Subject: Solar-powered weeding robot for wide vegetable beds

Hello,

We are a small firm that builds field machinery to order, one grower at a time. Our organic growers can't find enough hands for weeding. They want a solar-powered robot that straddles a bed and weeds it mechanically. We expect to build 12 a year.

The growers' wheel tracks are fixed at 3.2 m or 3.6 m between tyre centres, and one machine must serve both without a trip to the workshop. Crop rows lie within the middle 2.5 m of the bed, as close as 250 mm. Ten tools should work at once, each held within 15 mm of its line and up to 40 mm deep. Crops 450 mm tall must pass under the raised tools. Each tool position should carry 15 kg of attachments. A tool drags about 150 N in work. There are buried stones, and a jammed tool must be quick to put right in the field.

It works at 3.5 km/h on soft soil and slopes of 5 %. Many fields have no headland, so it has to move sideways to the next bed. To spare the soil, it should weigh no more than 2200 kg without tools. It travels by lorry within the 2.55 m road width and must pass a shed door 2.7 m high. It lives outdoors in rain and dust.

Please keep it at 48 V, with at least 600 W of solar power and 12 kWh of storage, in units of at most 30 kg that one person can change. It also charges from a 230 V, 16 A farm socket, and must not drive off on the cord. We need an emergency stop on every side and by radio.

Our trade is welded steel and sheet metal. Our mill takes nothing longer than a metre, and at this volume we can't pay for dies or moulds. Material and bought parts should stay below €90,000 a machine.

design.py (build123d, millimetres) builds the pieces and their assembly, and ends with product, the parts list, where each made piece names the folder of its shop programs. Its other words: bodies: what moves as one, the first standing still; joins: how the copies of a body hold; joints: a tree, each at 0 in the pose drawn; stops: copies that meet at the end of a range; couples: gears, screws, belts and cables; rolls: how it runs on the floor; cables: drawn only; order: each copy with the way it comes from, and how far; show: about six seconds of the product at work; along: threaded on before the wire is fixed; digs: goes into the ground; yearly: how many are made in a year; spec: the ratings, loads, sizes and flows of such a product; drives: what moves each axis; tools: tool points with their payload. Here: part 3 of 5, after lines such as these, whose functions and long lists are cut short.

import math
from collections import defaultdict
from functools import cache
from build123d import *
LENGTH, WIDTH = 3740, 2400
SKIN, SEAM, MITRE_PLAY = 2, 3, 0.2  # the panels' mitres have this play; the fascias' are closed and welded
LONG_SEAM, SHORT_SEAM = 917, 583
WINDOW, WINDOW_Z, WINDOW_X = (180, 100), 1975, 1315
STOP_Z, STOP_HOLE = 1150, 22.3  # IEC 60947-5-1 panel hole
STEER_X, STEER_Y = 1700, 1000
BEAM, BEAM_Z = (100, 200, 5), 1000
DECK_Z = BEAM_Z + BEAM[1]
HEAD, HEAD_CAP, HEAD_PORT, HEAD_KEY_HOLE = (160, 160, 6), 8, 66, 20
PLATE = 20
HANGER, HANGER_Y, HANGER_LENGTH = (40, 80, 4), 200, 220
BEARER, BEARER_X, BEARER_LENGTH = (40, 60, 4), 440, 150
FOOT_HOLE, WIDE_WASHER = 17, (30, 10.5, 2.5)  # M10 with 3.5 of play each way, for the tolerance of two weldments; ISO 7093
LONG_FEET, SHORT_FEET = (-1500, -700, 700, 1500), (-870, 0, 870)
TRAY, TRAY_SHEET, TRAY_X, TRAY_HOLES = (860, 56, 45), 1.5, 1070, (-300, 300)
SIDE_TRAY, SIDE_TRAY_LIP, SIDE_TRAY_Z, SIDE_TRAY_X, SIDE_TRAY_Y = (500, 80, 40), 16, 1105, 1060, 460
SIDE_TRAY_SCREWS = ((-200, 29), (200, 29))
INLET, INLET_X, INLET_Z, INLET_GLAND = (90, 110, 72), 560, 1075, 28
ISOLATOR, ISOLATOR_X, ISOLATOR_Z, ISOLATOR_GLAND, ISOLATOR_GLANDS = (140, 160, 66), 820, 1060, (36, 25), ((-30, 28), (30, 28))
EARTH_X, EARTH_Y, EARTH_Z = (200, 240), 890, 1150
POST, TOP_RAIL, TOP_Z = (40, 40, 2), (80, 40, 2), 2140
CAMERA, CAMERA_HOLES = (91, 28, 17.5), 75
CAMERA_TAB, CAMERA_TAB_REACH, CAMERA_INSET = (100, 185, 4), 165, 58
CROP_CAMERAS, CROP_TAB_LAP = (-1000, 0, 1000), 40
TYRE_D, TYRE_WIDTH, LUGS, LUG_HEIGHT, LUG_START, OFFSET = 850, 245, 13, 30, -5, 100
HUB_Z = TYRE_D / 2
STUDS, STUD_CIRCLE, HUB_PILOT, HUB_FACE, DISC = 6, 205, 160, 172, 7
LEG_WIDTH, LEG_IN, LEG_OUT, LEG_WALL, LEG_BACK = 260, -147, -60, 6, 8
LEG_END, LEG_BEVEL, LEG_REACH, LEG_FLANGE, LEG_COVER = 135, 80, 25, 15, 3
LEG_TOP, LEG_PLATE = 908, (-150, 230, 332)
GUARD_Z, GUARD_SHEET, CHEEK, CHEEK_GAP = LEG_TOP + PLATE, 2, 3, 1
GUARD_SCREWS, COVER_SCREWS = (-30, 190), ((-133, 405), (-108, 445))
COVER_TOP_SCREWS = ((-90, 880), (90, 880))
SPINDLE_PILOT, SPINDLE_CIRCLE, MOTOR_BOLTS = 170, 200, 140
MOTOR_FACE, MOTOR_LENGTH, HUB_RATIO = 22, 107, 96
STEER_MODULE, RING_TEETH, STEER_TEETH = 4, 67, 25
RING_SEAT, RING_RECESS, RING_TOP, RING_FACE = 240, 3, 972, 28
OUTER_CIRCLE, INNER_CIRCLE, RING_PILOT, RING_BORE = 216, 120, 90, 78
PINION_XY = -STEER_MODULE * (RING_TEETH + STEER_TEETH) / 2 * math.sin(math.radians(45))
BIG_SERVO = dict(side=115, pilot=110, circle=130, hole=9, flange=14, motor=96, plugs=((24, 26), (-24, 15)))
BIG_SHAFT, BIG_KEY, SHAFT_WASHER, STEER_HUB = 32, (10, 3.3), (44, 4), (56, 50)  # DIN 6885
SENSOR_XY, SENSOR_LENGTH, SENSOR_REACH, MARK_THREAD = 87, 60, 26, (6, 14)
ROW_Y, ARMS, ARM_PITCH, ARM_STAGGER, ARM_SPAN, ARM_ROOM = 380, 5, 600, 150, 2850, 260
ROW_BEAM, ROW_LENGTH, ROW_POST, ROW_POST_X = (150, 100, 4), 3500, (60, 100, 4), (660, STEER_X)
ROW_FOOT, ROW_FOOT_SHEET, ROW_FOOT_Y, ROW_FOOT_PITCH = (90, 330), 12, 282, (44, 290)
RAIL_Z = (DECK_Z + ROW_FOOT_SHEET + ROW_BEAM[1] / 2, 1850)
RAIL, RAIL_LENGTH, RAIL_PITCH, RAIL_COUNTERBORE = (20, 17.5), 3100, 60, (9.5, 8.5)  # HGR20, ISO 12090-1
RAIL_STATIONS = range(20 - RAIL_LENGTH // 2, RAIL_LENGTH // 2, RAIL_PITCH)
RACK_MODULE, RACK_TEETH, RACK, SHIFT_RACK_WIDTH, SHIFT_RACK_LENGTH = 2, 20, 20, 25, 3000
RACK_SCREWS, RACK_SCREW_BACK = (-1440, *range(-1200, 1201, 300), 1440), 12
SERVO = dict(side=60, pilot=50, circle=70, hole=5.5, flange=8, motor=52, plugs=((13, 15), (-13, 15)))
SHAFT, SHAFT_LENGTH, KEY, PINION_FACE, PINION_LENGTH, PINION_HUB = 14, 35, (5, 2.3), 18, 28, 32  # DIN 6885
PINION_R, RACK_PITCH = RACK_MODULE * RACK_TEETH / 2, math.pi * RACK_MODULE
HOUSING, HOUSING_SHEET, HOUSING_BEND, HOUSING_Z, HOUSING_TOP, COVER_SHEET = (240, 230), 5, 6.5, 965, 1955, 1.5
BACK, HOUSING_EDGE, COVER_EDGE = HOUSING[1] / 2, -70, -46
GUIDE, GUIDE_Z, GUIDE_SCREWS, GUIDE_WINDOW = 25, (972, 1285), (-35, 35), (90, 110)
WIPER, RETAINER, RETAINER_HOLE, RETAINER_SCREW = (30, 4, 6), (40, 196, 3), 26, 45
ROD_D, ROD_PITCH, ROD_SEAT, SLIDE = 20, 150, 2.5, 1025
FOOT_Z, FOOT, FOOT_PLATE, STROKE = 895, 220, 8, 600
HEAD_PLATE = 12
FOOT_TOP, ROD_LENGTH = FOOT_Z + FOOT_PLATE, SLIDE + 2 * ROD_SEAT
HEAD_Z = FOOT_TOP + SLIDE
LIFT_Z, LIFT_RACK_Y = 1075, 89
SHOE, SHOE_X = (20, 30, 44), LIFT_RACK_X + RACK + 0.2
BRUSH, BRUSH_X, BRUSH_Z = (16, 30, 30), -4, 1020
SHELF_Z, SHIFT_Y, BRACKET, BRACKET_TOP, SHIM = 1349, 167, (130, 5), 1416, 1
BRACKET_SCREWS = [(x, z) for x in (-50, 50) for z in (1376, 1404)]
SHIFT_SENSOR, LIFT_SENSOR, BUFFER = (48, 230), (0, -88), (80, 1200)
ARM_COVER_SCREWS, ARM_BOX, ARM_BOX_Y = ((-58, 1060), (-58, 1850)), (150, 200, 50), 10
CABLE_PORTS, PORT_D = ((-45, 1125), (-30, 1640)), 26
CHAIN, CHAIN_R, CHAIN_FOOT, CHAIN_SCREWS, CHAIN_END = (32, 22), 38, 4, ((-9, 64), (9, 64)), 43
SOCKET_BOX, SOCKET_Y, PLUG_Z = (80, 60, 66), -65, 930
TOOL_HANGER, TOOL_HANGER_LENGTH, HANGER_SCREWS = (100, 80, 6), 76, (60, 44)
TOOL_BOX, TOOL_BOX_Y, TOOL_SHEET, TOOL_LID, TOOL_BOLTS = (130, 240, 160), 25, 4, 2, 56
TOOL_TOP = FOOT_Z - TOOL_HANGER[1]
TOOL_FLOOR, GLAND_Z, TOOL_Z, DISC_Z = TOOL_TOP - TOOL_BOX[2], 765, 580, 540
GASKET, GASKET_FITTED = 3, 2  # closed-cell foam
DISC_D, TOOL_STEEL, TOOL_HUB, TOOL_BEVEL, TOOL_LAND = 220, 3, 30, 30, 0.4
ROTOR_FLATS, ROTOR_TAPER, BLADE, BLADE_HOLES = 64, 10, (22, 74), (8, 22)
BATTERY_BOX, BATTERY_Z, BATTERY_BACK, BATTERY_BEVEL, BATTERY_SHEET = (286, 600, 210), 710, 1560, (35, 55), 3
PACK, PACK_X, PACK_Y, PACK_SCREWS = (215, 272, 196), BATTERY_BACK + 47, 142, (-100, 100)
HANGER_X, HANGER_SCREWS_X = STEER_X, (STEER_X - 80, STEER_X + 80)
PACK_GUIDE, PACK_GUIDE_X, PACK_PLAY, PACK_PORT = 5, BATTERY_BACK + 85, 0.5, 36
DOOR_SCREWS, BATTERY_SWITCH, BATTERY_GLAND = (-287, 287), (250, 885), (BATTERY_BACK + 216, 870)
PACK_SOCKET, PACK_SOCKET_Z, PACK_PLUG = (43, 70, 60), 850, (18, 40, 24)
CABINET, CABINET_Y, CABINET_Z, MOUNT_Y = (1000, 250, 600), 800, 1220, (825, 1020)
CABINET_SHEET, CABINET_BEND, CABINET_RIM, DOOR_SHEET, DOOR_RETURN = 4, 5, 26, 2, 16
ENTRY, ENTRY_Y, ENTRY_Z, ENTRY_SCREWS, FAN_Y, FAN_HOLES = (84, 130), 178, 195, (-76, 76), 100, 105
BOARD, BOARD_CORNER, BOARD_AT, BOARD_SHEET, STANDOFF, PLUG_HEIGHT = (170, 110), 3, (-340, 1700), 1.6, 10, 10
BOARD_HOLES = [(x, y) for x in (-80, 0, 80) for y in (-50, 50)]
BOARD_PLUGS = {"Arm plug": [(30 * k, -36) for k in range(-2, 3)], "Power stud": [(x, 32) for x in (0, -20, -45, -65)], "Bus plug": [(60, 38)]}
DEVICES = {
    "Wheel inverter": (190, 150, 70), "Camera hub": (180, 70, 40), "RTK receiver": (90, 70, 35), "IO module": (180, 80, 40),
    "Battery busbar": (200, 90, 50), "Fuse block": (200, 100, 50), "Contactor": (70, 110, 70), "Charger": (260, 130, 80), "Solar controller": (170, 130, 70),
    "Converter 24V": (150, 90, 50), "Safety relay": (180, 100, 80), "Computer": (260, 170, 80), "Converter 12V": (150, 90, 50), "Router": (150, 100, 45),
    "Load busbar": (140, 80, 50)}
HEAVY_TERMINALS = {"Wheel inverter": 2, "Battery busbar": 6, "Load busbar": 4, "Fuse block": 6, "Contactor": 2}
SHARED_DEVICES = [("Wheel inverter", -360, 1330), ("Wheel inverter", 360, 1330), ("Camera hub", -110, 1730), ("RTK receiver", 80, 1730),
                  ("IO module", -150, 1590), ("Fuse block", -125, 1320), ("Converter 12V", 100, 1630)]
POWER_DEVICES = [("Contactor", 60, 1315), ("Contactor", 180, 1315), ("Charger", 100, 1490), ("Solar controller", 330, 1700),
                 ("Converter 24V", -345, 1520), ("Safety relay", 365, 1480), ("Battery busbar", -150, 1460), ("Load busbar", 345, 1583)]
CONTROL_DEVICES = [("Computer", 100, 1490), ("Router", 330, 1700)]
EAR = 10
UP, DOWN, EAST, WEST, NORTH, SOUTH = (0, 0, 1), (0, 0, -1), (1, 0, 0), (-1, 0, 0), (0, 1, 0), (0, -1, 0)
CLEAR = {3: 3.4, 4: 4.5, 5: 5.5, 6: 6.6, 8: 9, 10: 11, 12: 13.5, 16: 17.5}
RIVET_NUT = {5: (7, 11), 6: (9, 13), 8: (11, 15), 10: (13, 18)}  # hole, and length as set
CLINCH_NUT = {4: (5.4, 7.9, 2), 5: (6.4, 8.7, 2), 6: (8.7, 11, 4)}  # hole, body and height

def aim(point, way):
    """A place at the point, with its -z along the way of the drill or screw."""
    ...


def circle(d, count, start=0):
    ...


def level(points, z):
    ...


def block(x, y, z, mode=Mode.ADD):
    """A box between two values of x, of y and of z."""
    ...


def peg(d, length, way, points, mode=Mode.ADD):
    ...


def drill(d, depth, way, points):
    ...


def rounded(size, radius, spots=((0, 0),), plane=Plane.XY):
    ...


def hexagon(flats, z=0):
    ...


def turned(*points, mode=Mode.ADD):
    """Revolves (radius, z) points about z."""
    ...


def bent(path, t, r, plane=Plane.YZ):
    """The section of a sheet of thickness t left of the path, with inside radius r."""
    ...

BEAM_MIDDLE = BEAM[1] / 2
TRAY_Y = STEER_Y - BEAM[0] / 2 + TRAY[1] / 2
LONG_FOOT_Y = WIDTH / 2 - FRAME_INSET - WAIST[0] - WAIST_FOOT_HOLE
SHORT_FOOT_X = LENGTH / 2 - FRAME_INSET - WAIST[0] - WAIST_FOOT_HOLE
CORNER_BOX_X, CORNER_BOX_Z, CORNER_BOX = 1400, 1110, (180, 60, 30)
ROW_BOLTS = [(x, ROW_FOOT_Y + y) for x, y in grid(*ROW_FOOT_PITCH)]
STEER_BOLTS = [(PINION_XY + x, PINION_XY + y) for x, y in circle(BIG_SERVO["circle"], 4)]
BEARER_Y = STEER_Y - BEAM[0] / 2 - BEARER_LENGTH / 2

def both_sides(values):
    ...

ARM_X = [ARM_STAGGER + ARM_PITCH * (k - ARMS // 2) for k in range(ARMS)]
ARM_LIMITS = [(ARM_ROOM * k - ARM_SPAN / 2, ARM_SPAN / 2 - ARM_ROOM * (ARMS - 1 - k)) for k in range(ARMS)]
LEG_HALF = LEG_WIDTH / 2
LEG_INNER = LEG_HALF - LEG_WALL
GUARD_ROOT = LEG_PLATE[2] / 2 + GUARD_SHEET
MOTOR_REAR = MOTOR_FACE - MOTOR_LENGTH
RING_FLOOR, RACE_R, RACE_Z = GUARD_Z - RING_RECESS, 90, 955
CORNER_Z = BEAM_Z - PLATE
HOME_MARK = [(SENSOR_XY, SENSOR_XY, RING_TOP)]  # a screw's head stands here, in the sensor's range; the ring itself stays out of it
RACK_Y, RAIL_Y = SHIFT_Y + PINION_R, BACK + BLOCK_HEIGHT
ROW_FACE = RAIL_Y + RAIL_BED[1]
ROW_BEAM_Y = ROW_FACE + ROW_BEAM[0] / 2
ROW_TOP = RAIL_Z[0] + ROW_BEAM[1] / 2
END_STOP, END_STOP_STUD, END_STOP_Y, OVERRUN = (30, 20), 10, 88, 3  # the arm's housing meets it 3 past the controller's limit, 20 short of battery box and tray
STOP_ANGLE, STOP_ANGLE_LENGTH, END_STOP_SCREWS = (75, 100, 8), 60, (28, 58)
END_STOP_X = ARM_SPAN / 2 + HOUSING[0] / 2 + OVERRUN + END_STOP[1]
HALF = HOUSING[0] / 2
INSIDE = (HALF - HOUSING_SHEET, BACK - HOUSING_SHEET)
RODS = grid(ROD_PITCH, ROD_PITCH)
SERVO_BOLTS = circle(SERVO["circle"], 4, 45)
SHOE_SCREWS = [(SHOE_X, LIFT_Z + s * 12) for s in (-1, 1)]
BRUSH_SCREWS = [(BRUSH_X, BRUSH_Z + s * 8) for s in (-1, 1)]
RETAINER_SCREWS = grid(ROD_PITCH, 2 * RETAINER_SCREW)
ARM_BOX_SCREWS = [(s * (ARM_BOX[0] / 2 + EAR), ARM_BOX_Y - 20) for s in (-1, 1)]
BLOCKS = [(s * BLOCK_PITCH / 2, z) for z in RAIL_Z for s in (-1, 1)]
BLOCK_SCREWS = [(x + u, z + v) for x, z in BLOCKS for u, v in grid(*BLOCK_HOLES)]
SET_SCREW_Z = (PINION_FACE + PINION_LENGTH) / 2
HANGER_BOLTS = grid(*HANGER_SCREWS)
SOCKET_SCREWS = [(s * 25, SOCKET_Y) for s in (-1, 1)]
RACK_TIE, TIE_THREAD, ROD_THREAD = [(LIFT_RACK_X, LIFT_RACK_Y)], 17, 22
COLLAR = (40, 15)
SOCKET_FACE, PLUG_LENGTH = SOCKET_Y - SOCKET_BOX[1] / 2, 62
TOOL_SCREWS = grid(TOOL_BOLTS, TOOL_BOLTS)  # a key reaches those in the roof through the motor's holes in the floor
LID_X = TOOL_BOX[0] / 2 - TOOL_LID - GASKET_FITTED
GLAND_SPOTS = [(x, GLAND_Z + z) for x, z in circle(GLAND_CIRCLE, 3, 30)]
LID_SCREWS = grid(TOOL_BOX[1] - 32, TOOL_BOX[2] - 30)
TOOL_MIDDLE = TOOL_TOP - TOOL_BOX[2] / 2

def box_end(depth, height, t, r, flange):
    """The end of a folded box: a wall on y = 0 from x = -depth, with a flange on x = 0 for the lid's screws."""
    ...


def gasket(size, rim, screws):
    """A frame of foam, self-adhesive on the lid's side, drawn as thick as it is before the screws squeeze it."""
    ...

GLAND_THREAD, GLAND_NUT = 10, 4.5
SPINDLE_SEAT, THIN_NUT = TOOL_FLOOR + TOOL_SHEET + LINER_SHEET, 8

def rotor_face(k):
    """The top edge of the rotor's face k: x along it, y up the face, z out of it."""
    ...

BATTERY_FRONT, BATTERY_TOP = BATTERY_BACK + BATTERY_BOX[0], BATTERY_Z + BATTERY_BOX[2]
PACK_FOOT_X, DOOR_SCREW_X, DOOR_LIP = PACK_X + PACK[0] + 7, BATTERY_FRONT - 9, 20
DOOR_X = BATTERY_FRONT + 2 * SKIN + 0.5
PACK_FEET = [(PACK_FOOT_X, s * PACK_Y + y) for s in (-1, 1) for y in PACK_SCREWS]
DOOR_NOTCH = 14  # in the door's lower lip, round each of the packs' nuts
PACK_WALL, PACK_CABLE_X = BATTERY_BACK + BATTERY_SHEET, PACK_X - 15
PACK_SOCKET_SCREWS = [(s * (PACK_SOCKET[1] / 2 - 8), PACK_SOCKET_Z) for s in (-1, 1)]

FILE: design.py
@cache
def make_pack_guide():
    """A bulkhead that leads both packs onto their sockets and holds their rear ends sideways and down."""
    half, floor, w = BATTERY_BOX[1] / 2, BATTERY_Z + BATTERY_SHEET, PACK[1] / 2 + PACK_PLAY
    with BuildPart() as guide:
        block((PACK_GUIDE_X, PACK_GUIDE_X + PACK_GUIDE), (-half, half), (floor, BATTERY_TOP - BATTERY_SHEET))
        for y in (-PACK_Y, PACK_Y):
            block((PACK_GUIDE_X, PACK_GUIDE_X + PACK_GUIDE), (y - w, y + w), (floor, floor + PACK[2] + PACK_PLAY), Mode.SUBTRACT)
    return guide.part


@cache
def make_battery_door():
    x, y = DOOR_X, BATTERY_BOX[1] / 2 + BATTERY_SHEET + SKIN + 0.5
    top, bottom = BATTERY_TOP + SKIN + 0.5, BATTERY_Z - SKIN
    with BuildPart() as door:
        extrude(bent([(x - DOOR_LIP, -y), (x, -y), (x, y), (x - DOOR_LIP, y)], SKIN, SKIN, Plane.XY.offset(bottom + 5)), top - bottom - 10, dir=UP)
        extrude(bent([(x - DOOR_LIP - 2, bottom), (x, bottom), (x, top), (x - DOOR_LIP, top)], SKIN, SKIN, Plane.XZ), y - 5, both=True)
        drill(CLEAR[5], SKIN, UP, [(DOOR_SCREW_X, y, bottom) for y in DOOR_SCREWS])
        drill(DOOR_NOTCH, SKIN, UP, level(PACK_FEET, bottom))
        drill(STOP_HOLE, SKIN, WEST, [(x, *BATTERY_SWITCH)])
    return door.part


@cache
def make_battery_switch():
    with BuildPart() as switch:
        extrude(rounded((26, 44), 4), 5)
        peg(22, 22, DOWN, [(0, 0, 0)])
        block((-7, 7), (-14, 14), (5, 7))
    return switch.part


@cache
def make_pack_socket():
    depth, w, h = PACK_SOCKET
    with BuildPart() as socket:
        extrude(rounded((w, h), 5, [(0, PACK_SOCKET_Z)], Plane.YZ.offset(PACK_WALL)), depth)
        extrude(rounded([v + 1 for v in PACK_PLUG[1:]], 4.5, [(0, PACK_SOCKET_Z)], Plane.YZ.offset(PACK_WALL + depth)), -PACK_PLUG[0], mode=Mode.SUBTRACT)
        chamfer(socket.faces().sort_by(Axis.X)[-1].inner_wires()[0].edges(), 3)  # lead-in
        drill(5, 10, EAST, [(PACK_WALL, y, z) for y, z in PACK_SOCKET_SCREWS])
    return socket.part


@cache
def make_pack():
    depth, w, h = PACK
    with BuildPart() as pack:
        extrude(rounded(PACK, 8, [(PACK_X + depth / 2, 0)]), h)
        block((PACK_X + depth - 10, PACK_FOOT_X + 8), (10 - w / 2, w / 2 - 10), (0, 3))
        extrude(rounded(PACK_PLUG[1:], 4, [(0, PACK_SOCKET_Z - BATTERY_Z - BATTERY_SHEET)], Plane.YZ.offset(PACK_X)), -PACK_PLUG[0])  # mates as the pack slides home
        block((PACK_X + depth, PACK_X + depth + 20), (-55, 55), (h / 2, h / 2 + 10))  # handle
        block((PACK_X + depth, PACK_X + depth + 12), (-45, 45), (h / 2, h / 2 + 10), Mode.SUBTRACT)
        drill(CLEAR[6], 3, UP, [(PACK_FOOT_X, y, 0) for y in PACK_SCREWS])
    return pack.part


# Cabinets

WALL_Y, DOOR_Y = CABINET_Y + CABINET_SHEET, CABINET_Y + CABINET[1]
CABINET_MIDDLE = CABINET_Z + CABINET[2] / 2
SIDE_SCREWS, SILL_SCREWS, CABINET_SCREW_IN = (-250, 0, 250), (-300, -100, 100, 300), 17
CABINET_SCREWS = [spot for s in (-1, 1) for spot in [(s * (CABINET[0] / 2 - CABINET_SCREW_IN), z) for z in SIDE_SCREWS] + [(x, s * (CABINET[2] / 2 - CABINET_SCREW_IN)) for x in SILL_SCREWS]]
MOUNTS = [(x, y) for x in (-BEARER_X, BEARER_X) for y in MOUNT_Y]
FAN_SCREWS = [(s * FAN_HOLES / 2, s * FAN_HOLES / 2) for s in (-1, 1)]


def ears(size):
    return [s * (size[0] / 2 + EAR) for s in (-1, 1)]


def cabinet(devices):
    top = CABINET_Z + CABINET[2]
    with BuildPart() as shell:
        extrude(bent([(DOOR_Y, top), (CABINET_Y, top), (CABINET_Y, CABINET_Z), (DOOR_Y, CABINET_Z)], CABINET_SHEET, CABINET_BEND), CABINET[0] / 2, both=True)
        drill(4, CABINET_SHEET, UP, [(x, EARTH_Y, CABINET_Z) for x in EARTH_X])
        drill(CLEAR[8], CABINET_SHEET, UP, level(MOUNTS, CABINET_Z))
        drill(4, CABINET_SHEET, NORTH, [(x + ear, CABINET_Y, z) for name, x, z in SHARED_DEVICES + devices for ear in ears(DEVICES[name])])
        drill(3, CABINET_SHEET, NORTH, [(BOARD_AT[0] + x, CABINET_Y, BOARD_AT[1] + z) for x, z in BOARD_HOLES])
    return shell.part


@cache
def make_power_cabinet():
    return cabinet(POWER_DEVICES)


@cache
def make_control_cabinet():
    return cabinet(CONTROL_DEVICES)


@cache
def make_cabinet_end():
    t, depth = CABINET_SHEET, CABINET[1]
    with BuildPart() as end:
        box_end(depth - t - 0.2, CABINET[2] - 2 * t - 0.4, t, CABINET_BEND, CABINET_RIM)
        drill(4, t, WEST, [(0, -CABINET_SCREW_IN, z) for z in SIDE_SCREWS])
        extrude(rounded(ENTRY, 12, [(ENTRY_Y - depth, s * ENTRY_Z) for s in (-1, 1)], Plane.XZ), t, mode=Mode.SUBTRACT)
        drill(4, t, SOUTH, [(ENTRY_Y - depth, 0, s * ENTRY_Z + z) for s in (-1, 1) for z in ENTRY_SCREWS])
        drill(114, t, SOUTH, [(FAN_Y - depth, 0, 0)])
        drill(4, t, SOUTH, [(FAN_Y - depth + x, 0, z) for x, z in FAN_SCREWS])
    return end.part


@cache
def make_cabinet_sill():
    """With the ends' flanges, two of these make a flat rim all round for the door's gasket."""
    half, top = CABINET[0] / 2 - CABINET_RIM, CABINET[2] / 2
    with BuildPart() as sill:
        block((-half, half), (top - CABINET_RIM, top - CABINET_SHEET), (-CABINET_SHEET, 0))
        drill(4, CABINET_SHEET, DOWN, [(x, top - CABINET_SCREW_IN, 0) for x in SILL_SCREWS])
    return sill.part


@cache
def make_cabinet_door():
    t = DOOR_SHEET
    half, lip = CABINET[2] / 2 + 2 * t, t - DOOR_RETURN  # its lips lap over the cabinet's top and floor
    with BuildPart() as door:
        extrude(bent([(half, lip), (half, t), (-half, t), (-half, lip)], t, t), CABINET[0] / 2, both=True)
        drill(CLEAR[4], t, UP, level(CABINET_SCREWS, 0))
    return door.part


@cache
def make_door_gasket():
    return gasket(CABINET[::2], (CABINET_RIM, CABINET_RIM), CABINET_SCREWS)


@cache
def make_cable_entry():
    with BuildPart() as entry:
        extrude(rounded((ENTRY[0] + 20, ENTRY[1] + 40), 12), 5)
        extrude(rounded((ENTRY[0] - 0.4, ENTRY[1] - 0.4), 12), -5)
        extrude(rounded((ENTRY[0] - 6, ENTRY[1] - 6), 9), 5, both=True, mode=Mode.SUBTRACT)  # the grommets that fill it and grip each cable are left out
        drill(CLEAR[4], 5, UP, [(0, y, 0) for y in ENTRY_SCREWS])
    return entry.part


def louvred(fan):
    with BuildPart() as vent:
        extrude(rounded((124, 124), 8), 10)
        with GridLocations(0, 14, 1, 6):
            Box(84, 8, 20, mode=Mode.SUBTRACT)
        if fan:
            turned((52, 0), (56, 0), (56, -38), (52, -38))
            peg(40, 30, DOWN, [(0, 0, 0)])
        drill(CLEAR[4], 10, UP, level([(-x, y) for x, y in FAN_SCREWS], 0))
    return vent.part


@cache
def make_filter_fan():
    return louvred(True)


@cache
def make_outlet_filter():
    return louvred(False)


MOUNT_STUD = 20

@cache
def make_rubber_mount():
    with BuildPart() as mount:
        turned((0, -MOUNT_STUD), (4, -MOUNT_STUD), (4, 0), (15, 0), (14, 10), (15, CABINET_Z - DECK_Z), (0, CABINET_Z - DECK_Z))
        drill(8, 9, DOWN, [(0, 0, CABINET_Z - DECK_Z)])
    return mount.part


SOCKET_HEIGHT, HEAVY_ROW = 8, 36


def sockets(size, heavy=0):
    """Where a device has its row of keyed sockets; it lies above the heavy terminals."""
    count = max(2, int(size[0] // 20))
    return [((k - (count - 1) / 2) * 20, 14 + HEAVY_ROW * bool(heavy) - size[1] / 2) for k in range(count)]


def terminals(size, heavy):
    """Where it has its shrouded stud terminals for heavy cables."""
    return [((k - (heavy - 1) / 2) * 32, 20 - size[1] / 2) for k in range(heavy)]


def device(size, fins=False, heavy=0):
    w, h, depth = size
    with BuildPart() as case:
        extrude(rounded(size, 5), depth)
        extrude(rounded((w + 2 * EAR + 16, 24), 5), 3)
        for k in range(int(w // 20) - 1 if fins else 0):
            block((18 - w / 2 + 20 * k, 28 - w / 2 + 20 * k), (32 + HEAVY_ROW * bool(heavy) - h / 2, h / 2), (depth - 18, depth), Mode.SUBTRACT)
        peg(15, SOCKET_HEIGHT, UP, level(sockets(size, heavy), depth))
        for stud in level(terminals(size, heavy), depth):
            peg(30, SOCKET_HEIGHT, UP, [stud])
        drill(CLEAR[5] if size == CORNER_BOX else CLEAR[4], 3, UP, [(x, 0, 0) for x in ears(size)])
    return case.part


@cache
def make_device(name):
    return device(DEVICES[name], name in ("Wheel inverter", "Charger", "Solar controller", "Computer", "Converter 24V", "Converter 12V"), HEAVY_TERMINALS.get(name, 0))


@cache
def make_corner_box():
    return device(CORNER_BOX)


@cache
def make_row_board():
    with BuildPart() as board:
        extrude(rounded(BOARD, BOARD_CORNER), BOARD_SHEET)
        drill(3.2, BOARD_SHEET, UP, level(BOARD_HOLES, 0))
        drill(1.8, BOARD_SHEET, UP, [(x + 8.18, y - 5.62, 0) for x, y in BOARD_PLUGS["Arm plug"]])  # for the pegs of the Mega-Fit headers
    return board.part


@cache
def make_standoff():
    with BuildPart() as standoff:
        extrude(hexagon(5.5), STANDOFF)
        peg(3, 6, DOWN, [(0, 0, 0)])
        drill(3, 7, DOWN, [(0, 0, STANDOFF)])
    return standoff.part


# Standard fasteners: head diameter, head height and key

CAP_HEADS = {3: (5.5, 3, 2.5), 4: (7, 4, 3), 5: (8.5, 5, 4), 6: (10, 6, 5), 8: (13, 8, 6), 10: (16, 10, 8), 12: (18, 12, 10)}
BUTTON_HEADS = {4: (7.6, 2.2, 2.5), 5: (9.5, 2.75, 3), 6: (10.5, 3.3, 4), 8: (14, 4.4, 5)}
HEX_HEADS, MAST_NUT = {4: (7, 2.8), 5: (8, 3.5)}, 14.8


def screw(d, length, head, crown):
    across_head, h, key = head
    with BuildPart() as bolt:
        turned((0, -length), (d / 2 - 0.5, -length), (d / 2, 0.5 - length), (d / 2, 0), (across_head / 2, 0), *crown(across_head / 2, h), (0, h))
        extrude(hexagon(key, h), -0.55 * h, mode=Mode.SUBTRACT)
    return bolt.part


@cache
def make_cap_screw(d, length):
    return screw(d, length, CAP_HEADS[d], lambda r, h: [(r, 0.9 * h), (0.9 * r, h)])


@cache
def make_button_screw(d, length):
    return screw(d, length, BUTTON_HEADS[d], lambda r, h: [(r, 0.15 * h), (0.82 * r, 0.6 * h), (0.5 * r, h)])


@cache
def make_hex_screw(d, length):
    flats, h = HEX_HEADS[d]
    with BuildPart() as bolt:
        extrude(hexagon(flats), h)
        turned((0, 0), (flats / 2, 0), (0.58 * flats, 0.5), (0.58 * flats, h - 0.5), (flats / 2, h), (0, h), mode=Mode.INTERSECT)
        turned((0, -length), (d / 2 - 0.5, -length), (d / 2, 0.5 - length), (d / 2, 0), (0, 0))
    return bolt.part


@cache
def make_set_screw():
    with BuildPart() as grub:
        turned((0, -6), (1.9, -6), (2.5, -5.4), (2.5, 0), (0, 0))
        extrude(hexagon(2.5), -2.3, mode=Mode.SUBTRACT)
    return grub.part


@cache
def make_nut():
    with BuildPart() as nut:
        extrude(hexagon(7), 3.2)
        turned((2, 0), (3.5, 0), (4.1, 0.45), (4.1, 2.75), (3.5, 3.2), (2, 3.2), mode=Mode.INTERSECT)
    return nut.part


@cache
def make_big_nut(h):
    with BuildPart() as nut:
        extrude(hexagon(24), h)
        turned((8, 0), (12, 0), (14, 1.5), (14, h - 1.5), (12, h), (8, h), mode=Mode.INTERSECT)
    return nut.part


@cache
def make_wide_washer():
    d, hole, t = WIDE_WASHER
    with BuildPart() as washer:
        turned((hole / 2, 0), (d / 2, 0), (d / 2, t), (hole / 2, t))
    return washer.part


@cache
def make_rivet_nut(d):
    # Its flush head and the bulge that setting raises behind the wall are left out
    hole, length = RIVET_NUT[d]
    with BuildPart() as nut:
        turned((d / 2, 0), (hole / 2, 0), (hole / 2, 0.5 - length), (hole / 2 - 0.5, -length), (d / 2, -length))
    return nut.part


@cache
def make_clinch_nut(d):
    shank, body, h = CLINCH_NUT[d]
    with BuildPart() as nut:
        turned((d / 2, h), (body / 2, h), (body / 2, 0), (shank / 2, 0), (shank / 2, -0.9), (d / 2, -0.9))
    return nut.part


# Assembly. Each copy's place, body and step is booked as the fitter puts it on. Every screw and nut takes medium threadlocker.

places, bodies, joins, order = defaultdict(list), defaultdict(list, frame=[]), [], []
joints, couples, stops, drives, tools, wheels, digs = [], [], [], [], [], [], []
HERE = Location()


def facing(point, z_dir, x_dir=EAST):
    return Plane(origin=point, x_dir=x_dir, z_dir=z_dir).location


def spot(frame, point):
    return [round(v, 3) for v in (frame * Pos(*point)).position]


def heading(frame, way):
    return [round(v, 6) for v in (frame * Pos(*way)).position - frame.position]


class Bench:
    """A group that is built up in its own frame, on one body unless a step names another."""

    def __init__(self, name, frame=HERE, body="frame"):
        self.name, self.frame, self.body, self.steps = name, frame, body, []

    def book(self, piece, place, body=None):
        places[piece].append(self.frame * place)
        name = f"{piece}-{len(places[piece])}"
        bodies[body or self.body].append(name)
        return name

    def step(self, names, way, travel):
        """way is where the copies come from; several moves are a list, and then travel is None."""
        move = {"from": heading(self.frame, way), "travel": travel} if travel else {"path": [heading(self.frame, w) for w in way]}
        self.steps.append({"put": names, **move})
        return names

    def put(self, piece, spots, way=UP, travel=60, body=None, join=None, to=()):
        names = self.step([self.book(piece, s, body) for s in (spots if isinstance(spots, list) else [spots])], way, travel)
        joins.extend([name, other, join] for name in names for other in to)
        return names

    def weld(self, piece, spots, to, way=UP, travel=60):
        return self.put(piece, spots, way, travel, join="weld", to=to)

    def unit(self, parts, way=UP, travel=60):
        """The parts (piece, place, body) of one bought unit."""
        return self.step([self.book(*part) for part in parts], way, travel)

    def screw(self, size, way, points, at=HERE, body=None, sideways=None, over=8):
        """Where the room over its head is short, the screw is first brought in sideways, `over` above its hole."""
        out, travel = Vector(heading(at, -Vector(way))), int(size.rpartition("x")[2]) + 2
        move = ([out * (travel + over), heading(at, sideways)], None) if sideways else (out, travel)
        return self.put(size, [at * aim(p, way) for p in points], *move, body)

    def rivet_nuts(self, d, way, points, to, at=HERE):
        self.put(f"Rivet nut M{d}", [at * aim(p, way) for p in points], heading(at, -Vector(way)), RIVET_NUT[d][1] + 2, join="crimp", to=to)

    def clinch_nuts(self, d, way, points, to):
        self.put(f"Clinch nut M{d}", [aim(p, way) for p in points], -Vector(way), 4, join="press", to=to)

    def fit(self, group, way=UP, travel=60):
        order.append({"group": group.name, "steps": group.steps})
        self.step(["@" + group.name], way, travel)


def joint(name, kind, on, moves, frame, at, axis, travel=None, **more):
    joints.append({"name": name, "type": kind, "on": on, "moves": moves, "at": spot(frame, at), "axis": heading(frame, axis), **({"range": travel} if travel else {}), **more})


HALVES = [HERE, Rot(0, 0, 180)]  # rear and right, front and left
CORNERS = {"rear right": (1, 1, 0), "rear left": (-1, 1, 90), "front left": (-1, -1, 180), "front right": (1, -1, 270)}
LONG_FACES = [half * Pos(0, WIDTH / 2) * Rot(0, 0, 180) for half in HALVES]
SHORT_FACES = [half * Pos(LENGTH / 2, 0) * Rot(0, 0, 90) for half in HALVES]
UPRIGHT = facing((0, 0, 0), NORTH, UP)
AXLE = Pos(0, 0, HUB_Z) * Rot(0, 90, 0)
robot = Bench("robot")


def corner_frame(corner, x=STEER_X, y=STEER_Y):
    sx, sy, turn = CORNERS[corner]
    return Pos(sx * x, sy * y) * Rot(0, 0, turn)


def unit_frame(corner):
    sx, sy, _ = CORNERS[corner]
    return Pos(sx * STEER_X, sy * STEER_Y) * HALVES[sx < 0]


def bolt_down(size, points, at, sideways):
    robot.put("Wide washer", [at * Pos(*p) for p in points], [(0, 0, 100), heading(at, sideways)], None)
    robot.screw(size, DOWN, [(x, y, z + WIDE_WASHER[2]) for x, y, z in points], at, sideways=sideways, over=70)


def camera(bench, tab):
    bench.put("Camera", tab * Pos(0, CAMERA_TAB_REACH, CAMERA_TAB[2]), heading(tab, UP), 20)
    bench.screw("Screw M4x10", UP, [(s * CAMERA_HOLES / 2, CAMERA_TAB_REACH, 0) for s in (-1, 1)], tab, sideways=(0, 60, 0))


CROP_TABS = [half * facing((x, STEER_Y - BEAM[0] / 2 + CROP_TAB_LAP, BEAM_Z), DOWN) for half in HALVES for x in CROP_CAMERAS]
WINDOW_TABS = [face * facing((x, CAMERA_INSET + CAMERA_TAB[2], TOP_Z), SOUTH, WEST)
               for faces, xs in ((LONG_FACES, (-WINDOW_X, 0, WINDOW_X)), (SHORT_FACES, (0,))) for face in faces for x in xs]


def lower_frame():
    """MAG fillet welds. Each head is welded and machined first; the frame's jig then holds the four by their faced seats, in one plane, while the beams are welded in."""
    middle, plates, heads, caps = BEAM_Z + BEAM_MIDDLE, [], [], []
    for corner in CORNERS:
        head = Bench(f"{corner} head", corner_frame(corner))
        plates += head.put("Corner plate", Pos(0, 0, CORNER_Z))
        heads += head.weld("Steering head", Pos(0, 0, middle - HEAD_CAP / 2) * UPRIGHT, plates[-1:])
        caps += head.weld("Head cap", Pos(0, 0, DECK_Z - HEAD_CAP), heads[-1:])  # butt welds to head and beams, ground flush
        head.weld("Gear guard", Pos(PINION_XY, PINION_XY, CORNER_Z) * Rot(0, 0, -45), plates[-1:], DOWN)
        robot.fit(head)
    seats = []
    for k, half in enumerate(HALVES):
        long = robot.weld("Long beam", half * Pos(0, STEER_Y, middle), [part[2 * k + n] for part in (plates, heads, caps) for n in (0, 1)], travel=210)
        side = robot.weld("Side beam", half * Pos(STEER_X, 0, middle) * Rot(0, 0, -90), [part[2 * k + n] for part in (plates, heads, caps) for n in (-1, 0)], travel=210)
        hangers = robot.weld("Battery hanger", [half * Pos(HANGER_X, y, BEAM_Z - HANGER[1] / 2) for y in (-HANGER_Y, HANGER_Y)], side, DOWN)
        bearers = robot.weld("Cabinet bearer", [half * Pos(x, BEARER_Y, DECK_Z - BEARER[1] / 2) * Rot(0, 0, 90) for x in (-BEARER_X, BEARER_X)], long, heading(half, SOUTH))
        robot.weld("Camera tab", CROP_TABS[3 * k:3 * k + 3], long, DOWN)
        seats.append((half, long, side, hangers, bearers))
    for half, long, side, hangers, bearers in seats:
        robot.rivet_nuts(10, DOWN, [(x, LONG_FOOT_Y, DECK_Z) for x in LONG_FEET], long, half)
        robot.rivet_nuts(10, DOWN, level([(SHORT_FOOT_X, y) for y in SHORT_FEET] + [(STEER_X + x, s * (ROW_Y + y)) for s in (-1, 1) for x, y in ROW_BOLTS], DECK_Z), side, half)
        for s, hanger, bearer in zip((-1, 1), hangers, bearers):
            robot.rivet_nuts(8, UP, [(x, s * HANGER_Y, BATTERY_TOP) for x in HANGER_SCREWS_X], [hanger], half)
            for y, tube_name in zip(MOUNT_Y, (bearer, *long)):
                robot.rivet_nuts(8, DOWN, [(s * BEARER_X, y, DECK_Z)], [tube_name], half)
            for seat in (half * Pos(s * SIDE_TRAY_X, STEER_Y - BEAM[0] / 2, SIDE_TRAY_Z), half * Pos(STEER_X - BEAM[0] / 2, s * SIDE_TRAY_Y, SIDE_TRAY_Z) * Rot(0, 0, -90)):
                robot.put("Side tray", seat, UP, 150)
                robot.screw("Button M5x8", NORTH, [(x, -TRAY_SHEET, z) for x, z in SIDE_TRAY_SCREWS], seat)
    for tab in CROP_TABS:
        camera(robot, tab)


def wheel_unit(corner):
    frame, body, wheel, rotor = unit_frame(corner), f"{corner} leg", f"{corner} wheel", f"{corner} rotor"
    leg = Bench(f"{corner} unit", frame, body)
    flange = leg.put("Leg flange", AXLE * Pos(0, 0, LEG_REACH))
    walls = leg.weld("Leg wall", HERE, flange, NORTH) + leg.weld("Leg twin wall", HERE, flange, SOUTH)
    joins.append([*walls, "weld"])
    hood = leg.weld("Leg hood", HERE, flange)
    back = leg.weld("Leg back", HERE, walls + hood, WEST, 100)
    web = leg.weld("Leg web", HERE, walls, WEST)
    top = leg.weld("Leg top", Pos(0, 0, LEG_TOP), walls + back + web)
    for wall, turn in zip(walls, (0, 180)):
        leg.weld("Guard cheek", Pos(LEG_IN + CHEEK / 2, 0) * Rot(0, 0, turn), [wall, *top], WEST)

    spindle, hub = leg.unit([("Hub spindle", AXLE, body), ("Hub housing", AXLE, wheel)], EAST)
    leg.screw("Screw M12x30", UP, level(circle(SPINDLE_CIRCLE, 8, 22.5), LEG_REACH), AXLE)
    stator, shaft, *_ = leg.unit([("Wheel stator", AXLE, body), ("Wheel rotor", AXLE, rotor), ("Wheel brake", AXLE, body), ("Wheel encoder", AXLE, body)], WEST, 340)
    leg.screw("Screw M8x120", UP, level(circle(MOTOR_BOLTS, 2, 90), MOTOR_REAR), AXLE)
    cover = Bench(f"{corner} cover", frame, body)
    sheet = cover.put("Leg cover", HERE)
    for side in (-1, 1):
        cover.clinch_nuts(5, (0, side, 0), [(x, side * (LEG_INNER - LEG_COVER), z) for x, z in COVER_SCREWS], sheet)
    leg.fit(cover, WEST)
    for side in (-1, 1):
        leg.screw("Button M5x12", (0, -side, 0), [(x, side * LEG_HALF, z) for x, z in COVER_SCREWS])
    leg.screw("Button M5x10", EAST, [(LEG_IN - LEG_COVER, y, z) for y, z in COVER_TOP_SCREWS])
    _, tyre = leg.unit([(piece, AXLE * Pos(0, 0, OFFSET), wheel) for piece in ("Rim", "Tyre")], EAST, 260)
    leg.put("Wheel nut", [AXLE * Pos(*p) for p in level(circle(STUD_CIRCLE, STUDS), HUB_FACE + DISC)], EAST, body=wheel)

    guard = Bench(f"{corner} guard", frame, body)  # TIG seams, ground flush
    side = guard.put("Guard side", Pos(LEG_PLATE[1] + GUARD_SHEET / 2, 0))
    for wing in ("Guard wing", "Guard twin wing"):
        guard.weld(wing, HERE, side, WEST)
    leg.fit(guard, EAST, 400)
    for side in (-1, 1):
        leg.screw("Button M5x10", (0, -side, 0), [(x, side * GUARD_ROOT, LEG_TOP + PLATE / 2) for x in GUARD_SCREWS])
    ring, _ = leg.unit([("Slewing gear", HERE, body), ("Slewing race", HERE, "frame")])
    leg.screw("Screw M10x50", DOWN, level(circle(OUTER_CIRCLE, 8, 22.5), RING_TOP - 11))
    leg.screw("Screw M6x10", DOWN, HOME_MARK)
    robot.fit(leg, DOWN, 100)

    head, axis, gearing = corner_frame(corner), (PINION_XY, PINION_XY, BEAM_Z), f"{corner} pinion"
    robot.screw("Screw M12x40", DOWN, level(circle(INNER_CIRCLE, 8, 22.5), BEAM_Z), head)
    motor = Bench(f"{corner} steering", head * Pos(*axis), gearing)
    bearing = 225 + CORNERS[corner][2] - 180 * (CORNERS[corner][0] < 0)  # where the pinion stands round the slewing gear
    keyed = Rot(0, 0, 45 + (180 + bearing * RING_TEETH) / STEER_TEETH)
    case, output = motor.unit([("Steering servo", Rot(0, 0, 45), "frame"), ("Steering shaft", keyed, gearing)])
    low = RING_TOP - RING_FACE - BEAM_Z
    pinion, = motor.put("Steering pinion", Pos(0, 0, low) * keyed, DOWN)
    motor.put("Shaft washer", Pos(0, 0, low), DOWN)
    motor.screw("Button M8x20", UP, [(0, 0, low - SHAFT_WASHER[1])])
    robot.fit(motor, UP, 300)
    robot.screw("Screw M8x30", DOWN, level(STEER_BOLTS, BEAM_Z + BIG_SERVO["flange"]), head)
    robot.put("Steering sensor", head * Pos(SENSOR_XY, SENSOR_XY, BEAM_Z))
    robot.put("Head grommet", head * Pos(0, 0, DECK_Z), UP, 15)

    joint(f"steer {corner}", "hinge", "frame", body, frame, (0, 0, RACE_Z), UP, [-180, 180])
    joint(f"{corner} pinion", "hinge", "frame", gearing, head, axis, UP)
    joint(f"wheel {corner}", "hinge", body, wheel, Pos(*frame.position), (CORNERS[corner][0] * OFFSET, 0, HUB_Z), EAST)
    joint(f"{corner} rotor", "hinge", body, rotor, Pos(*frame.position), (0, 0, HUB_Z), EAST)
    couples.append({"follows": f"{corner} pinion", "drive": f"steer {corner}", "ratio": -RING_TEETH / STEER_TEETH, "between": [pinion, ring]})
    couples.append({"follows": f"{corner} rotor", "drive": f"wheel {corner}", "ratio": -HUB_RATIO, "between": [shaft, hub], "unit": True})
    drives.append({"joint": f"steer {corner}", "by": [case, output], "rated": 500, "peak": 900, "speed": 30, "brake": True})
    drives.append({"joint": f"wheel {corner}", "by": [stator, shaft], "rated": 600, "peak": 1300, "speed": 160, "brake": True})
    wheels.append([f"wheel {corner}", tyre])


def battery(k, half):
    box = Bench(f"battery box {k}", half)
    shell = box.put("Battery box", HERE)
    box.weld("Pack guide", HERE, shell, EAST, 220)
    for side, end in ((-1, "Battery end"), (1, "Battery gland end")):
        box.weld(end, Pos(0, side * (BATTERY_BOX[1] + BATTERY_SHEET) / 2), shell, (0, side, 0))
    gland = facing((BATTERY_GLAND[0], BATTERY_BOX[1] / 2 + BATTERY_SHEET, BATTERY_GLAND[1]), NORTH)
    box.put("Conduit fitting", gland, NORTH, 15)
    box.put("Conduit nut", gland * Pos(0, 0, -BATTERY_SHEET - GLAND_NUT), SOUTH, 30)
    floor = BATTERY_Z + BATTERY_SHEET
    box.clinch_nuts(6, UP, level(PACK_FEET, BATTERY_Z), shell)
    box.clinch_nuts(5, DOWN, [(DOOR_SCREW_X, y, floor) for y in DOOR_SCREWS], shell)
    box.put("Battery grommet", [Pos(PACK_CABLE_X, y, BATTERY_TOP) for y in (-PACK_Y, PACK_Y)], UP, 10)
    box.put("Pack socket", [Pos(0, y) for y in (-PACK_Y, PACK_Y)], EAST, 300)
    box.screw("Button M5x12", EAST, [(BATTERY_BACK, s * PACK_Y + y, z) for s in (-1, 1) for y, z in PACK_SOCKET_SCREWS])
    robot.fit(box, DOWN)
    robot.screw("Button M8x20", UP, [(x, y, BATTERY_TOP - BATTERY_SHEET) for x in HANGER_SCREWS_X for y in (-HANGER_Y, HANGER_Y)], half, sideways=(300, 0, 0))
    robot.put("Battery pack", [half * Pos(0, y, floor) for y in (-PACK_Y, PACK_Y)], heading(half, EAST), 300)
    robot.screw("Button M6x10", DOWN, level(PACK_FEET, floor + 3), half)
    door = Bench(f"battery door {k}", half)
    door.put("Battery door", HERE)
    switch = facing((DOOR_X, *BATTERY_SWITCH), EAST, NORTH)
    door.put("Battery switch", switch, EAST)
    door.put("Panel nut", switch * Pos(0, 0, -SKIN - 7), WEST)
    robot.fit(door, heading(half, EAST))
    robot.screw("Button M5x8", UP, [(DOOR_SCREW_X, y, BATTERY_Z - SKIN) for y in DOOR_SCREWS], half)


def arm_drive(arm, piece, place, turn, name):
    """A servo with its pinion, put through the hole in its seat and screwed down."""
    motor, keyed = Bench(f"{name} drive", arm.frame * place, f"{name} pinion"), Rot(0, 0, turn)
    case, shaft = motor.unit([(piece, HERE, arm.body), (piece.replace("servo", "shaft"), keyed, None)])
    pinion, = motor.put("Arm pinion", keyed * Pos(0, 0, -SHAFT_LENGTH), DOWN)
    motor.put("Set screw", keyed * aim((SHAFT / 2 + KEY[1] - 0.3 + 6, 0, SET_SCREW_Z - SHAFT_LENGTH), WEST), heading(keyed, EAST), 12)
    arm.fit(motor, heading(place, UP), 45)
    arm.screw("Screw M5x14", DOWN, level(SERVO_BOLTS, SERVO["flange"]), place)
    joint(f"{name} pinion", "hinge", arm.body, motor.body, motor.frame, (0, 0, 0), UP)
    return [case, shaft], pinion


def tool(frame, label, lift, discs):
    box, spindle = Bench(f"tool box {label}", frame, lift), f"tool {label}"
    shell = box.put("Tool box", Pos(0, 0, TOOL_FLOOR))
    end = Pos(LID_X, TOOL_BOX_Y, TOOL_MIDDLE)
    box.weld("Tool gland end", end * Pos(0, TOOL_BOX[1] / 2), shell, NORTH)
    box.weld("Tool box end", end * Rot(180, 0, 0) * Pos(0, TOOL_BOX[1] / 2), shell, SOUTH)
    box.put("Tool hanger", Pos(0, 0, TOOL_TOP + TOOL_HANGER[1] / 2) * Rot(0, 0, 90))
    box.screw("Screw M6x10", UP, level(TOOL_SCREWS, TOOL_TOP - TOOL_SHEET))
    box.put("Heat liner", Pos(0, 0, TOOL_FLOOR + TOOL_SHEET), EAST, 130, join="glue", to=shell)  # heat-conducting silicone, on both legs
    seat = Pos(0, 0, SPINDLE_SEAT)
    kind, z = ("Disc", DISC_Z) if discs else ("Tool", TOOL_Z)
    motor = box.put(f"{kind} motor", seat, [(0, 0, 12), (120, 0, 0)], None) + box.put(f"{kind} spindle", seat, DOWN, 70, spindle)  # the bevel wheel's hollow shaft takes the keyed spindle
    box.screw("Button M6x16", UP, level(TOOL_SCREWS, TOOL_FLOOR))
    gland = facing((0, TOOL_BOX_Y + TOOL_BOX[1] / 2, GLAND_Z), NORTH)
    box.screw("Screw M3x6", SOUTH, [(x, TOOL_BOX_Y + TOOL_BOX[1] / 2, z) for x, z in GLAND_SPOTS])
    box.put("Gland", gland, NORTH, 15)
    box.put("Gland nut", gland * Pos(0, 0, -TOOL_SHEET - GLAND_NUT), [(0, -30, 0), (100, 0, 0)], None)
    lid = Bench(f"tool lid {label}", frame * end * Pos(GASKET_FITTED, 0), lift)
    lid.put("Lid gasket", facing((-GASKET, 0, 0), EAST, NORTH), WEST, 10, join="glue", to=lid.put("Tool lid", HERE))
    box.fit(lid, EAST)
    box.screw("Button M4x10", WEST, [(GASKET_FITTED + TOOL_LID, u, v) for u, v in LID_SCREWS], end)
    box.put("Thin nut", Pos(0, 0, z + TOOL_HUB), DOWN, body=spindle)
    head = Bench(f"tool head {label}", frame * Pos(0, 0, z), spindle)
    if discs:
        head.weld("Disc boss", Pos(0, 0, TOOL_STEEL), head.put("Disc", HERE))  # TIG fillet of 3 all round on top, so that nothing stands under the disc
    else:
        head.put("Rotor hub", HERE)
        for face in map(rotor_face, range(6)):
            head.put("Blade", face, heading(face, UP), 20)
            head.screw("Button M5x10", DOWN, [(0, -y, TOOL_STEEL) for y in BLADE_HOLES], face)
    box.fit(head, DOWN)
    joint(f"spin {label}", "hinge", lift, spindle, frame, (0, 0, TOOL_FLOOR), UP)
    drives.append({"joint": f"spin {label}", "by": motor, **({"rated": 16, "peak": 40, "speed": 600} if discs else {"rated": 4.5, "peak": 12, "speed": 1800})})
    digs.extend(bodies[spindle])
    tools.append({"on": motor[1], "at": spot(frame, (0, 0, z)), "payload_kg": 15})
    return box


LIFT_SEAT, SHIFT_SEAT = facing((0, BACK, LIFT_Z), NORTH), Pos(0, SHIFT_Y, SHELF_Z)
ARM_BOX_Z = HOUSING_TOP + COVER_SHEET


def build_arm(row, k):
    label, discs = f"{row} {k + 1}", row == "front"
    frame, carriage, lift = ROWS[row] * Pos(ARM_X[k], 0), f"carriage {label}", f"lift {label}"
    arm = Bench(f"arm {label}", frame, carriage)
    arm.put("Arm housing", HERE)
    arm.put("Grommet", [facing((x, BACK, z), NORTH) for x, z in CABLE_PORTS], NORTH, 10)
    arm.put("Rail block", [Pos(x, RAIL_Y, z) for x, z in BLOCKS], NORTH)
    arm.screw("Button M5x10", NORTH, [(x, INSIDE[1], z) for x, z in BLOCK_SCREWS])
    arm.put("Bracket shim", HERE, NORTH)
    bracket = Bench(f"bracket {label}", frame, carriage)
    bracket.put("Shift bracket", HERE)
    shift_motor, shift_pinion = arm_drive(bracket, "Shift servo", SHIFT_SEAT, 90 + math.degrees(ARM_X[k] / PINION_R), f"shift {label}")
    arm.fit(bracket, NORTH, 100)
    arm.screw("Button M5x12", NORTH, [(x, INSIDE[1], z) for x, z in BRACKET_SCREWS])
    arm.put("Rack shoe", facing((SHOE_X, INSIDE[1], LIFT_Z), NORTH), SOUTH, 240)
    arm.screw("Screw M5x16", SOUTH, [(x, BACK, z) for x, z in SHOE_SCREWS])
    arm.put("Rack brush", facing((BRUSH_X, INSIDE[1], BRUSH_Z), NORTH), SOUTH, 240)
    arm.screw("Screw M5x16", SOUTH, [(x, BACK, z) for x, z in BRUSH_SCREWS])
    guides, retainers = [], []
    for z, lower in zip(GUIDE_Z, (True, False)):
        guide = Bench(f"guide {z} {label}", frame, carriage)
        guides += guide.put("Guide plate", Pos(0, 0, z))
        guide.put("Bush", [Pos(*p) for p in level(RODS, z + WIPER[1])], DOWN, 25, join="press", to=guides[-1:])
        guide.put("Wiper", [Pos(*p) for p in level(RODS, z)], DOWN, 10)
        retainers += guide.put("Bush retainer", [Pos(s * ROD_PITCH / 2, 0, z - RETAINER[2]) for s in (-1, 1)], DOWN, 10)
        guide.screw("Button M5x12", UP, level(RETAINER_SCREWS, z - RETAINER[2]))
        if lower:
            guide.put("Home sensor", Pos(*LIFT_SENSOR, z + GUIDE))
            guide.put("Chain end", Pos(0, 0, z + GUIDE) * HALVES[1])
            guide.screw("Screw M5x10", DOWN, [(x, -y, z + GUIDE + CHAIN_FOOT) for x, y in CHAIN_SCREWS])
        arm.fit(guide, SOUTH, 240)
    for side in (-1, 1):  # drawn tight once the rods run through both plates
        arm.screw("Button M6x16", (-side, 0, 0), [(side * HALF, y, z + GUIDE / 2) for y in GUIDE_SCREWS for z in GUIDE_Z])

    slide = Bench(f"slide {label}", frame, lift)
    slide.put("Foot plate", Pos(0, 0, FOOT_Z))
    rods = slide.put("Rod", [Pos(*p) for p in level(RODS, FOOT_TOP - ROD_SEAT)])
    lift_rack, = slide.put("Lift rack", Pos(PINION_R, LIFT_RACK_Y, FOOT_TOP + SLIDE / 2) * UPRIGHT)
    slide.screw("Rod screw M10x25", UP, level(RODS, FOOT_Z))
    slide.screw("Screw M8x20", UP, level(RACK_TIE, FOOT_Z))
    slide.unit([(piece, Pos(0, 0, FOOT_TOP), None) for piece in ("Socket box", "Socket flap")])
    slide.screw("Button M6x16", UP, level(SOCKET_SCREWS, FOOT_Z))
    slide.put("Tool plug", facing((0, SOCKET_FACE, PLUG_Z), SOUTH), SOUTH, 20)
    slide.fit(tool(frame, label, lift, discs), DOWN)
    slide.screw("Shear screw M4x16", DOWN, level(HANGER_BOLTS, FOOT_TOP))  # they break at 1.3 to 1.6 kN on the tool; rods, plates, bushes and rails bear 2.2 kN
    slide.put("Cable chain", Pos(0, 0, FOOT_TOP))
    slide.screw("Screw M5x10", DOWN, level(CHAIN_SCREWS, FOOT_TOP + CHAIN_FOOT))
    low, = slide.put("Collar", Pos(*RODS[0], GUIDE_Z[0] - RETAINER[2] - COLLAR[1]), UP, ROD_LENGTH, join="clamp", to=rods[:1])
    arm.fit(slide, DOWN, ROD_LENGTH)  # a fitting cone on each rod leads it through the wipers
    high, = arm.put("Collar", Pos(*RODS[0], GUIDE_Z[1] + GUIDE + STROKE), UP, 130, lift, "clamp", rods[:1])
    arm.put("Head plate", Pos(0, 0, HEAD_Z), UP, 100, lift)
    arm.screw("Rod screw M10x25", DOWN, level(RODS, HEAD_Z + HEAD_PLATE), body=lift)
    arm.screw("Screw M8x25", DOWN, level(RACK_TIE, HEAD_Z + HEAD_PLATE), body=lift)

    lift_motor, lift_pinion = arm_drive(arm, "Lift servo", LIFT_SEAT, 0, lift)
    arm.put("Buffer", facing((HALF, *BUFFER), EAST, NORTH), EAST, 10)
    cover = Bench(f"cover {label}", frame, carriage)
    cover.put("Arm cover", HERE)
    cover.put("Arm box", Pos(0, 0, ARM_BOX_Z))
    cover.screw("Screw M4x10", DOWN, level(ARM_BOX_SCREWS, ARM_BOX_Z + 3))
    cover.put("Nut", [facing(p, DOWN) for p in level(ARM_BOX_SCREWS, HOUSING_TOP)], DOWN, 10)
    arm.fit(cover, SOUTH, 240)
    for side in (-1, 1):
        arm.screw("Button M5x8", (-side, 0, 0), [(side * (HALF + COVER_SHEET), y, z) for y, z in ARM_COVER_SCREWS])

    turns = math.degrees(1 / PINION_R)
    parked = {f"shift {row} {n + 1}": ARM_LIMITS[n][n > k] - ARM_X[n] for n in (*range(k), *range(ARMS - 1, k, -1))}  # the others on its rails make way
    joint(f"shift {label}", "slide", "frame", carriage, frame, (0, RAIL_Y - RAIL[1] / 2, RAIL_Z[0]), EAST, [v - ARM_X[k] for v in ARM_LIMITS[k]], after=parked)  # the controller's limits
    joint(f"lift {label}", "slide", carriage, lift, frame, (*RODS[0], GUIDE_Z[0]), UP, [-STROKE, 0])
    stops.extend({"joint": f"lift {label}", "at": at, "between": pair} for at, pair in ((0, [low, retainers[0]]), (-STROKE, [high, guides[1]])))
    couples.append({"follows": f"lift {label} pinion", "drive": f"lift {label}", "ratio": -turns, "between": [lift_pinion, lift_rack]})
    couples.append({"follows": f"shift {label} pinion", "drive": f"shift {label}", "ratio": turns, "between": [shift_pinion, f"Shift rack-{len(places['Shift rack']) + 1}"]})
    drives.append({"joint": f"shift {label}", "by": shift_motor, "rated": 300, "peak": 800, "speed": 200, "brake": True})
    drives.append({"joint": f"lift {label}", "by": lift_motor, "rated": 600, "peak": 1500, "speed": 100, "brake": True})
    return arm


ROWS = {"rear": HALVES[0] * Pos(0, ROW_Y), "front": HALVES[1] * Pos(0, ROW_Y)}

def build_row(name, frame):
    row = Bench(f"{name} row", frame)
    feet = row.put("Row foot", [Pos(x, 0, DECK_Z) for x in (-STEER_X, STEER_X)])
    lower = row.weld("Lower row beam", Pos(0, ROW_BEAM_Y, RAIL_Z[0]), feet)
    posts = row.weld("Row post", [Pos(x, ROW_FACE + ROW_BEAM[0] + ROW_POST[1] / 2, sum(RAIL_Z) / 2) * UPRIGHT for x in both_sides(ROW_POST_X)], lower)
    joins.extend([post, foot, "weld"] for post, foot in zip(posts[2:], feet))
    upper = row.weld("Upper row beam", Pos(0, ROW_BEAM_Y, RAIL_Z[1]), posts, SOUTH)
    for beam, z in zip((lower, upper), RAIL_Z):
        for side in (-1, 1):
            row.weld("Row cap", facing((side * ROW_LENGTH / 2, ROW_BEAM_Y, z), (side, 0, 0), (0, side, 0)), beam, (side, 0, 0))
    for beam, z in zip((lower, upper), RAIL_Z):
        row.put("Rail bed", facing((0, ROW_FACE, z), SOUTH), SOUTH, join="glue", to=beam)
    row.put("Rail", [Pos(0, RAIL_Y, z) for z in RAIL_Z], SOUTH)  # the lower one is set to a straightedge, the upper one from it with a gauge carriage
    row.screw("Screw M5x30", NORTH, [(x, RAIL_Y - RAIL[1] + RAIL_COUNTERBORE[1], z) for z in RAIL_Z for x in RAIL_STATIONS])
    for k in range(ARMS):
        row.fit(build_arm(name, k), EAST, ROW_LENGTH / 2 + HOUSING[0] - ARM_X[k])
    row.put("Shift rack", Pos(0, RACK_Y, ROW_TOP), [(0, 40, 0), (ROW_LENGTH, 0, 0)], None)
    row.screw("Screw M6x20", DOWN, [(x, RACK_Y + RACK_SCREW_BACK, ROW_TOP + RACK - 7) for x in RACK_SCREWS], sideways=(0, 250, 0))
    row.screw("Screw M8x10", DOWN, [(0, SHIFT_SENSOR[1], ROW_TOP)], sideways=(0, 250, 0))  # the home sensors' mark
    for k in range(ARMS):
        row.put("Home sensor", Pos(ARM_X[k] + SHIFT_SENSOR[0], SHIFT_SENSOR[1], SHELF_Z), [(0, 0, 30), (0, 100, 0)], None, f"carriage {name} {k + 1}")
    for side in (-1, 1):
        row.put("Stop bracket", facing((side * END_STOP_X, ROW_FACE, RAIL_Z[0]), (0, 0, -side), (side, 0, 0)), SOUTH)
        row.screw("Screw M6x16", NORTH, [(side * (END_STOP_X + u), ROW_FACE - STOP_ANGLE[2], RAIL_Z[0]) for u in END_STOP_SCREWS])
        row.put("End stop", facing((side * END_STOP_X, END_STOP_Y, RAIL_Z[0]), (-side, 0, 0), NORTH), (-side, 0, 0), 15)
    robot.fit(row, UP, 900)
    for side in (-1, 1):
        bolt_down("Screw M10x35", [(side * STEER_X + x, y, DECK_Z + ROW_FOOT_SHEET) for x, y in ROW_BOLTS], frame, (200 * side, 0, 0))


def on_wall(x, z, y=WALL_Y):
    return facing((x, y, z), NORTH, WEST)


def build_cabinet(name, half, devices):
    robot.put("Rubber mount", [half * Pos(*p) for p in level(MOUNTS, DECK_Z)], UP, 30)
    shell = Bench(name.lower(), half)
    body, walls = shell.put(name, HERE), []
    ends = [facing((s * CABINET[0] / 2, DOOR_Y, CABINET_MIDDLE), (0, 0, -s), NORTH) for s in (-1, 1)]
    for end in ends:
        walls += shell.weld("Cabinet end", end, body, heading(end, NORTH))
    shell.weld("Cabinet sill", [on_wall(0, CABINET_MIDDLE, DOOR_Y) * turn for turn in HALVES], body + walls, NORTH)  # seams ground flush
    for end, vent in zip(ends, ("Filter fan", "Outlet filter")):
        for seat in [end * facing((ENTRY_Y - CABINET[1], 0, s * ENTRY_Z), NORTH) for s in (-1, 1)]:
            shell.put("Cable entry", seat, heading(end, NORTH), 15)
            shell.screw("Button M4x10", DOWN, [(0, y, 5) for y in ENTRY_SCREWS], seat)
        seat = end * facing((FAN_Y - CABINET[1], 0, 0), NORTH, WEST)
        shell.put(vent, seat, heading(end, NORTH))
        shell.screw("Screw M4x16", DOWN, [(-x, y, 10) for x, y in FAN_SCREWS], seat)
    shell.put("Earth stud", Pos(EARTH_X[0], EARTH_Y, CABINET_Z + CABINET_SHEET), [(0, 0, 50), (0, 250, 0)], None)
    shell.put("Earth stud", facing((EARTH_X[1], EARTH_Y, CABINET_Z), DOWN), DOWN, 10)
    robot.put("Earth stud", half * facing((EARTH_X[1], STEER_Y - BEAM[0] / 2, EARTH_Z), SOUTH), heading(half, SOUTH), 10)
    robot.fit(shell)
    robot.screw("Button M8x12", DOWN, level(MOUNTS, CABINET_Z + CABINET_SHEET), half, sideways=(0, 300, 0), over=40)
    out = heading(half, NORTH)
    for piece, x, z in SHARED_DEVICES + devices:
        robot.put(piece, half * on_wall(x, z), out, 120)
        robot.screw("Screw M4x8", DOWN, [(ear, 0, 3) for ear in ears(DEVICES[piece])], half * on_wall(x, z))
    seat = half * on_wall(*BOARD_AT)
    robot.put("Standoff", [seat * Pos(x, y) for x, y in BOARD_HOLES], out, 10)
    robot.put("Row board", seat * Pos(0, 0, STANDOFF), out, 120)
    robot.screw("Screw M3x6", DOWN, level(BOARD_HOLES, STANDOFF + BOARD_SHEET), seat)
    door = Bench(f"{name.lower()} door", half * on_wall(0, CABINET_MIDDLE, DOOR_Y + GASKET_FITTED))
    door.put("Door gasket", Pos(0, 0, -GASKET), DOWN, 20, join="glue", to=door.put("Cabinet door", HERE))
    robot.fit(door, out)
    robot.screw("Button M4x10", DOWN, level(CABINET_SCREWS, DOOR_SHEET), door.frame)
    for side in (-1, 1):
        robot.put("Cable tray", half * Pos(side * TRAY_X, TRAY_Y, DECK_Z))
        robot.screw("Button M5x8", DOWN, [(side * TRAY_X + x, TRAY_Y, DECK_Z + TRAY_SHEET) for x in TRAY_HOLES], half)
        seat = half * on_wall(side * CORNER_BOX_X, CORNER_BOX_Z, STEER_Y + BEAM[0] / 2)
        robot.put("Corner box", seat, out)
        robot.screw("Screw M5x10", DOWN, [(ear, 0, 3) for ear in ears(CORNER_BOX)], seat)


def mains_inlet(half):
    seat = half * on_wall(INLET_X, INLET_Z, STEER_Y + BEAM[0] / 2)
    robot.put("Mains inlet", seat, heading(half, NORTH), 100)
    robot.screw("Screw M5x10", DOWN, [(ear, 0, 3) for ear in ears(INLET)], seat)


def main_isolator(half):
    """Its handle faces the ground just behind the skirt, where it is turned and padlocked from outside with every panel on."""
    seat = half * on_wall(ISOLATOR_X, ISOLATOR_Z, STEER_Y + BEAM[0] / 2)
    handle = seat * facing((0, -ISOLATOR[1] / 2, ISOLATOR[2] / 2), SOUTH)
    robot.unit([("Main isolator", seat, None), ("Isolator handle", handle, None)], heading(half, NORTH), 120)
    robot.screw("Screw M6x10", DOWN, [(ear, 0, 3) for ear in ears(ISOLATOR)], seat)


SIDES = [("Long", LONG_FACES, LONG_SEAM, LONG_FEET), ("Short", SHORT_FACES, SHORT_SEAM, SHORT_FEET)]
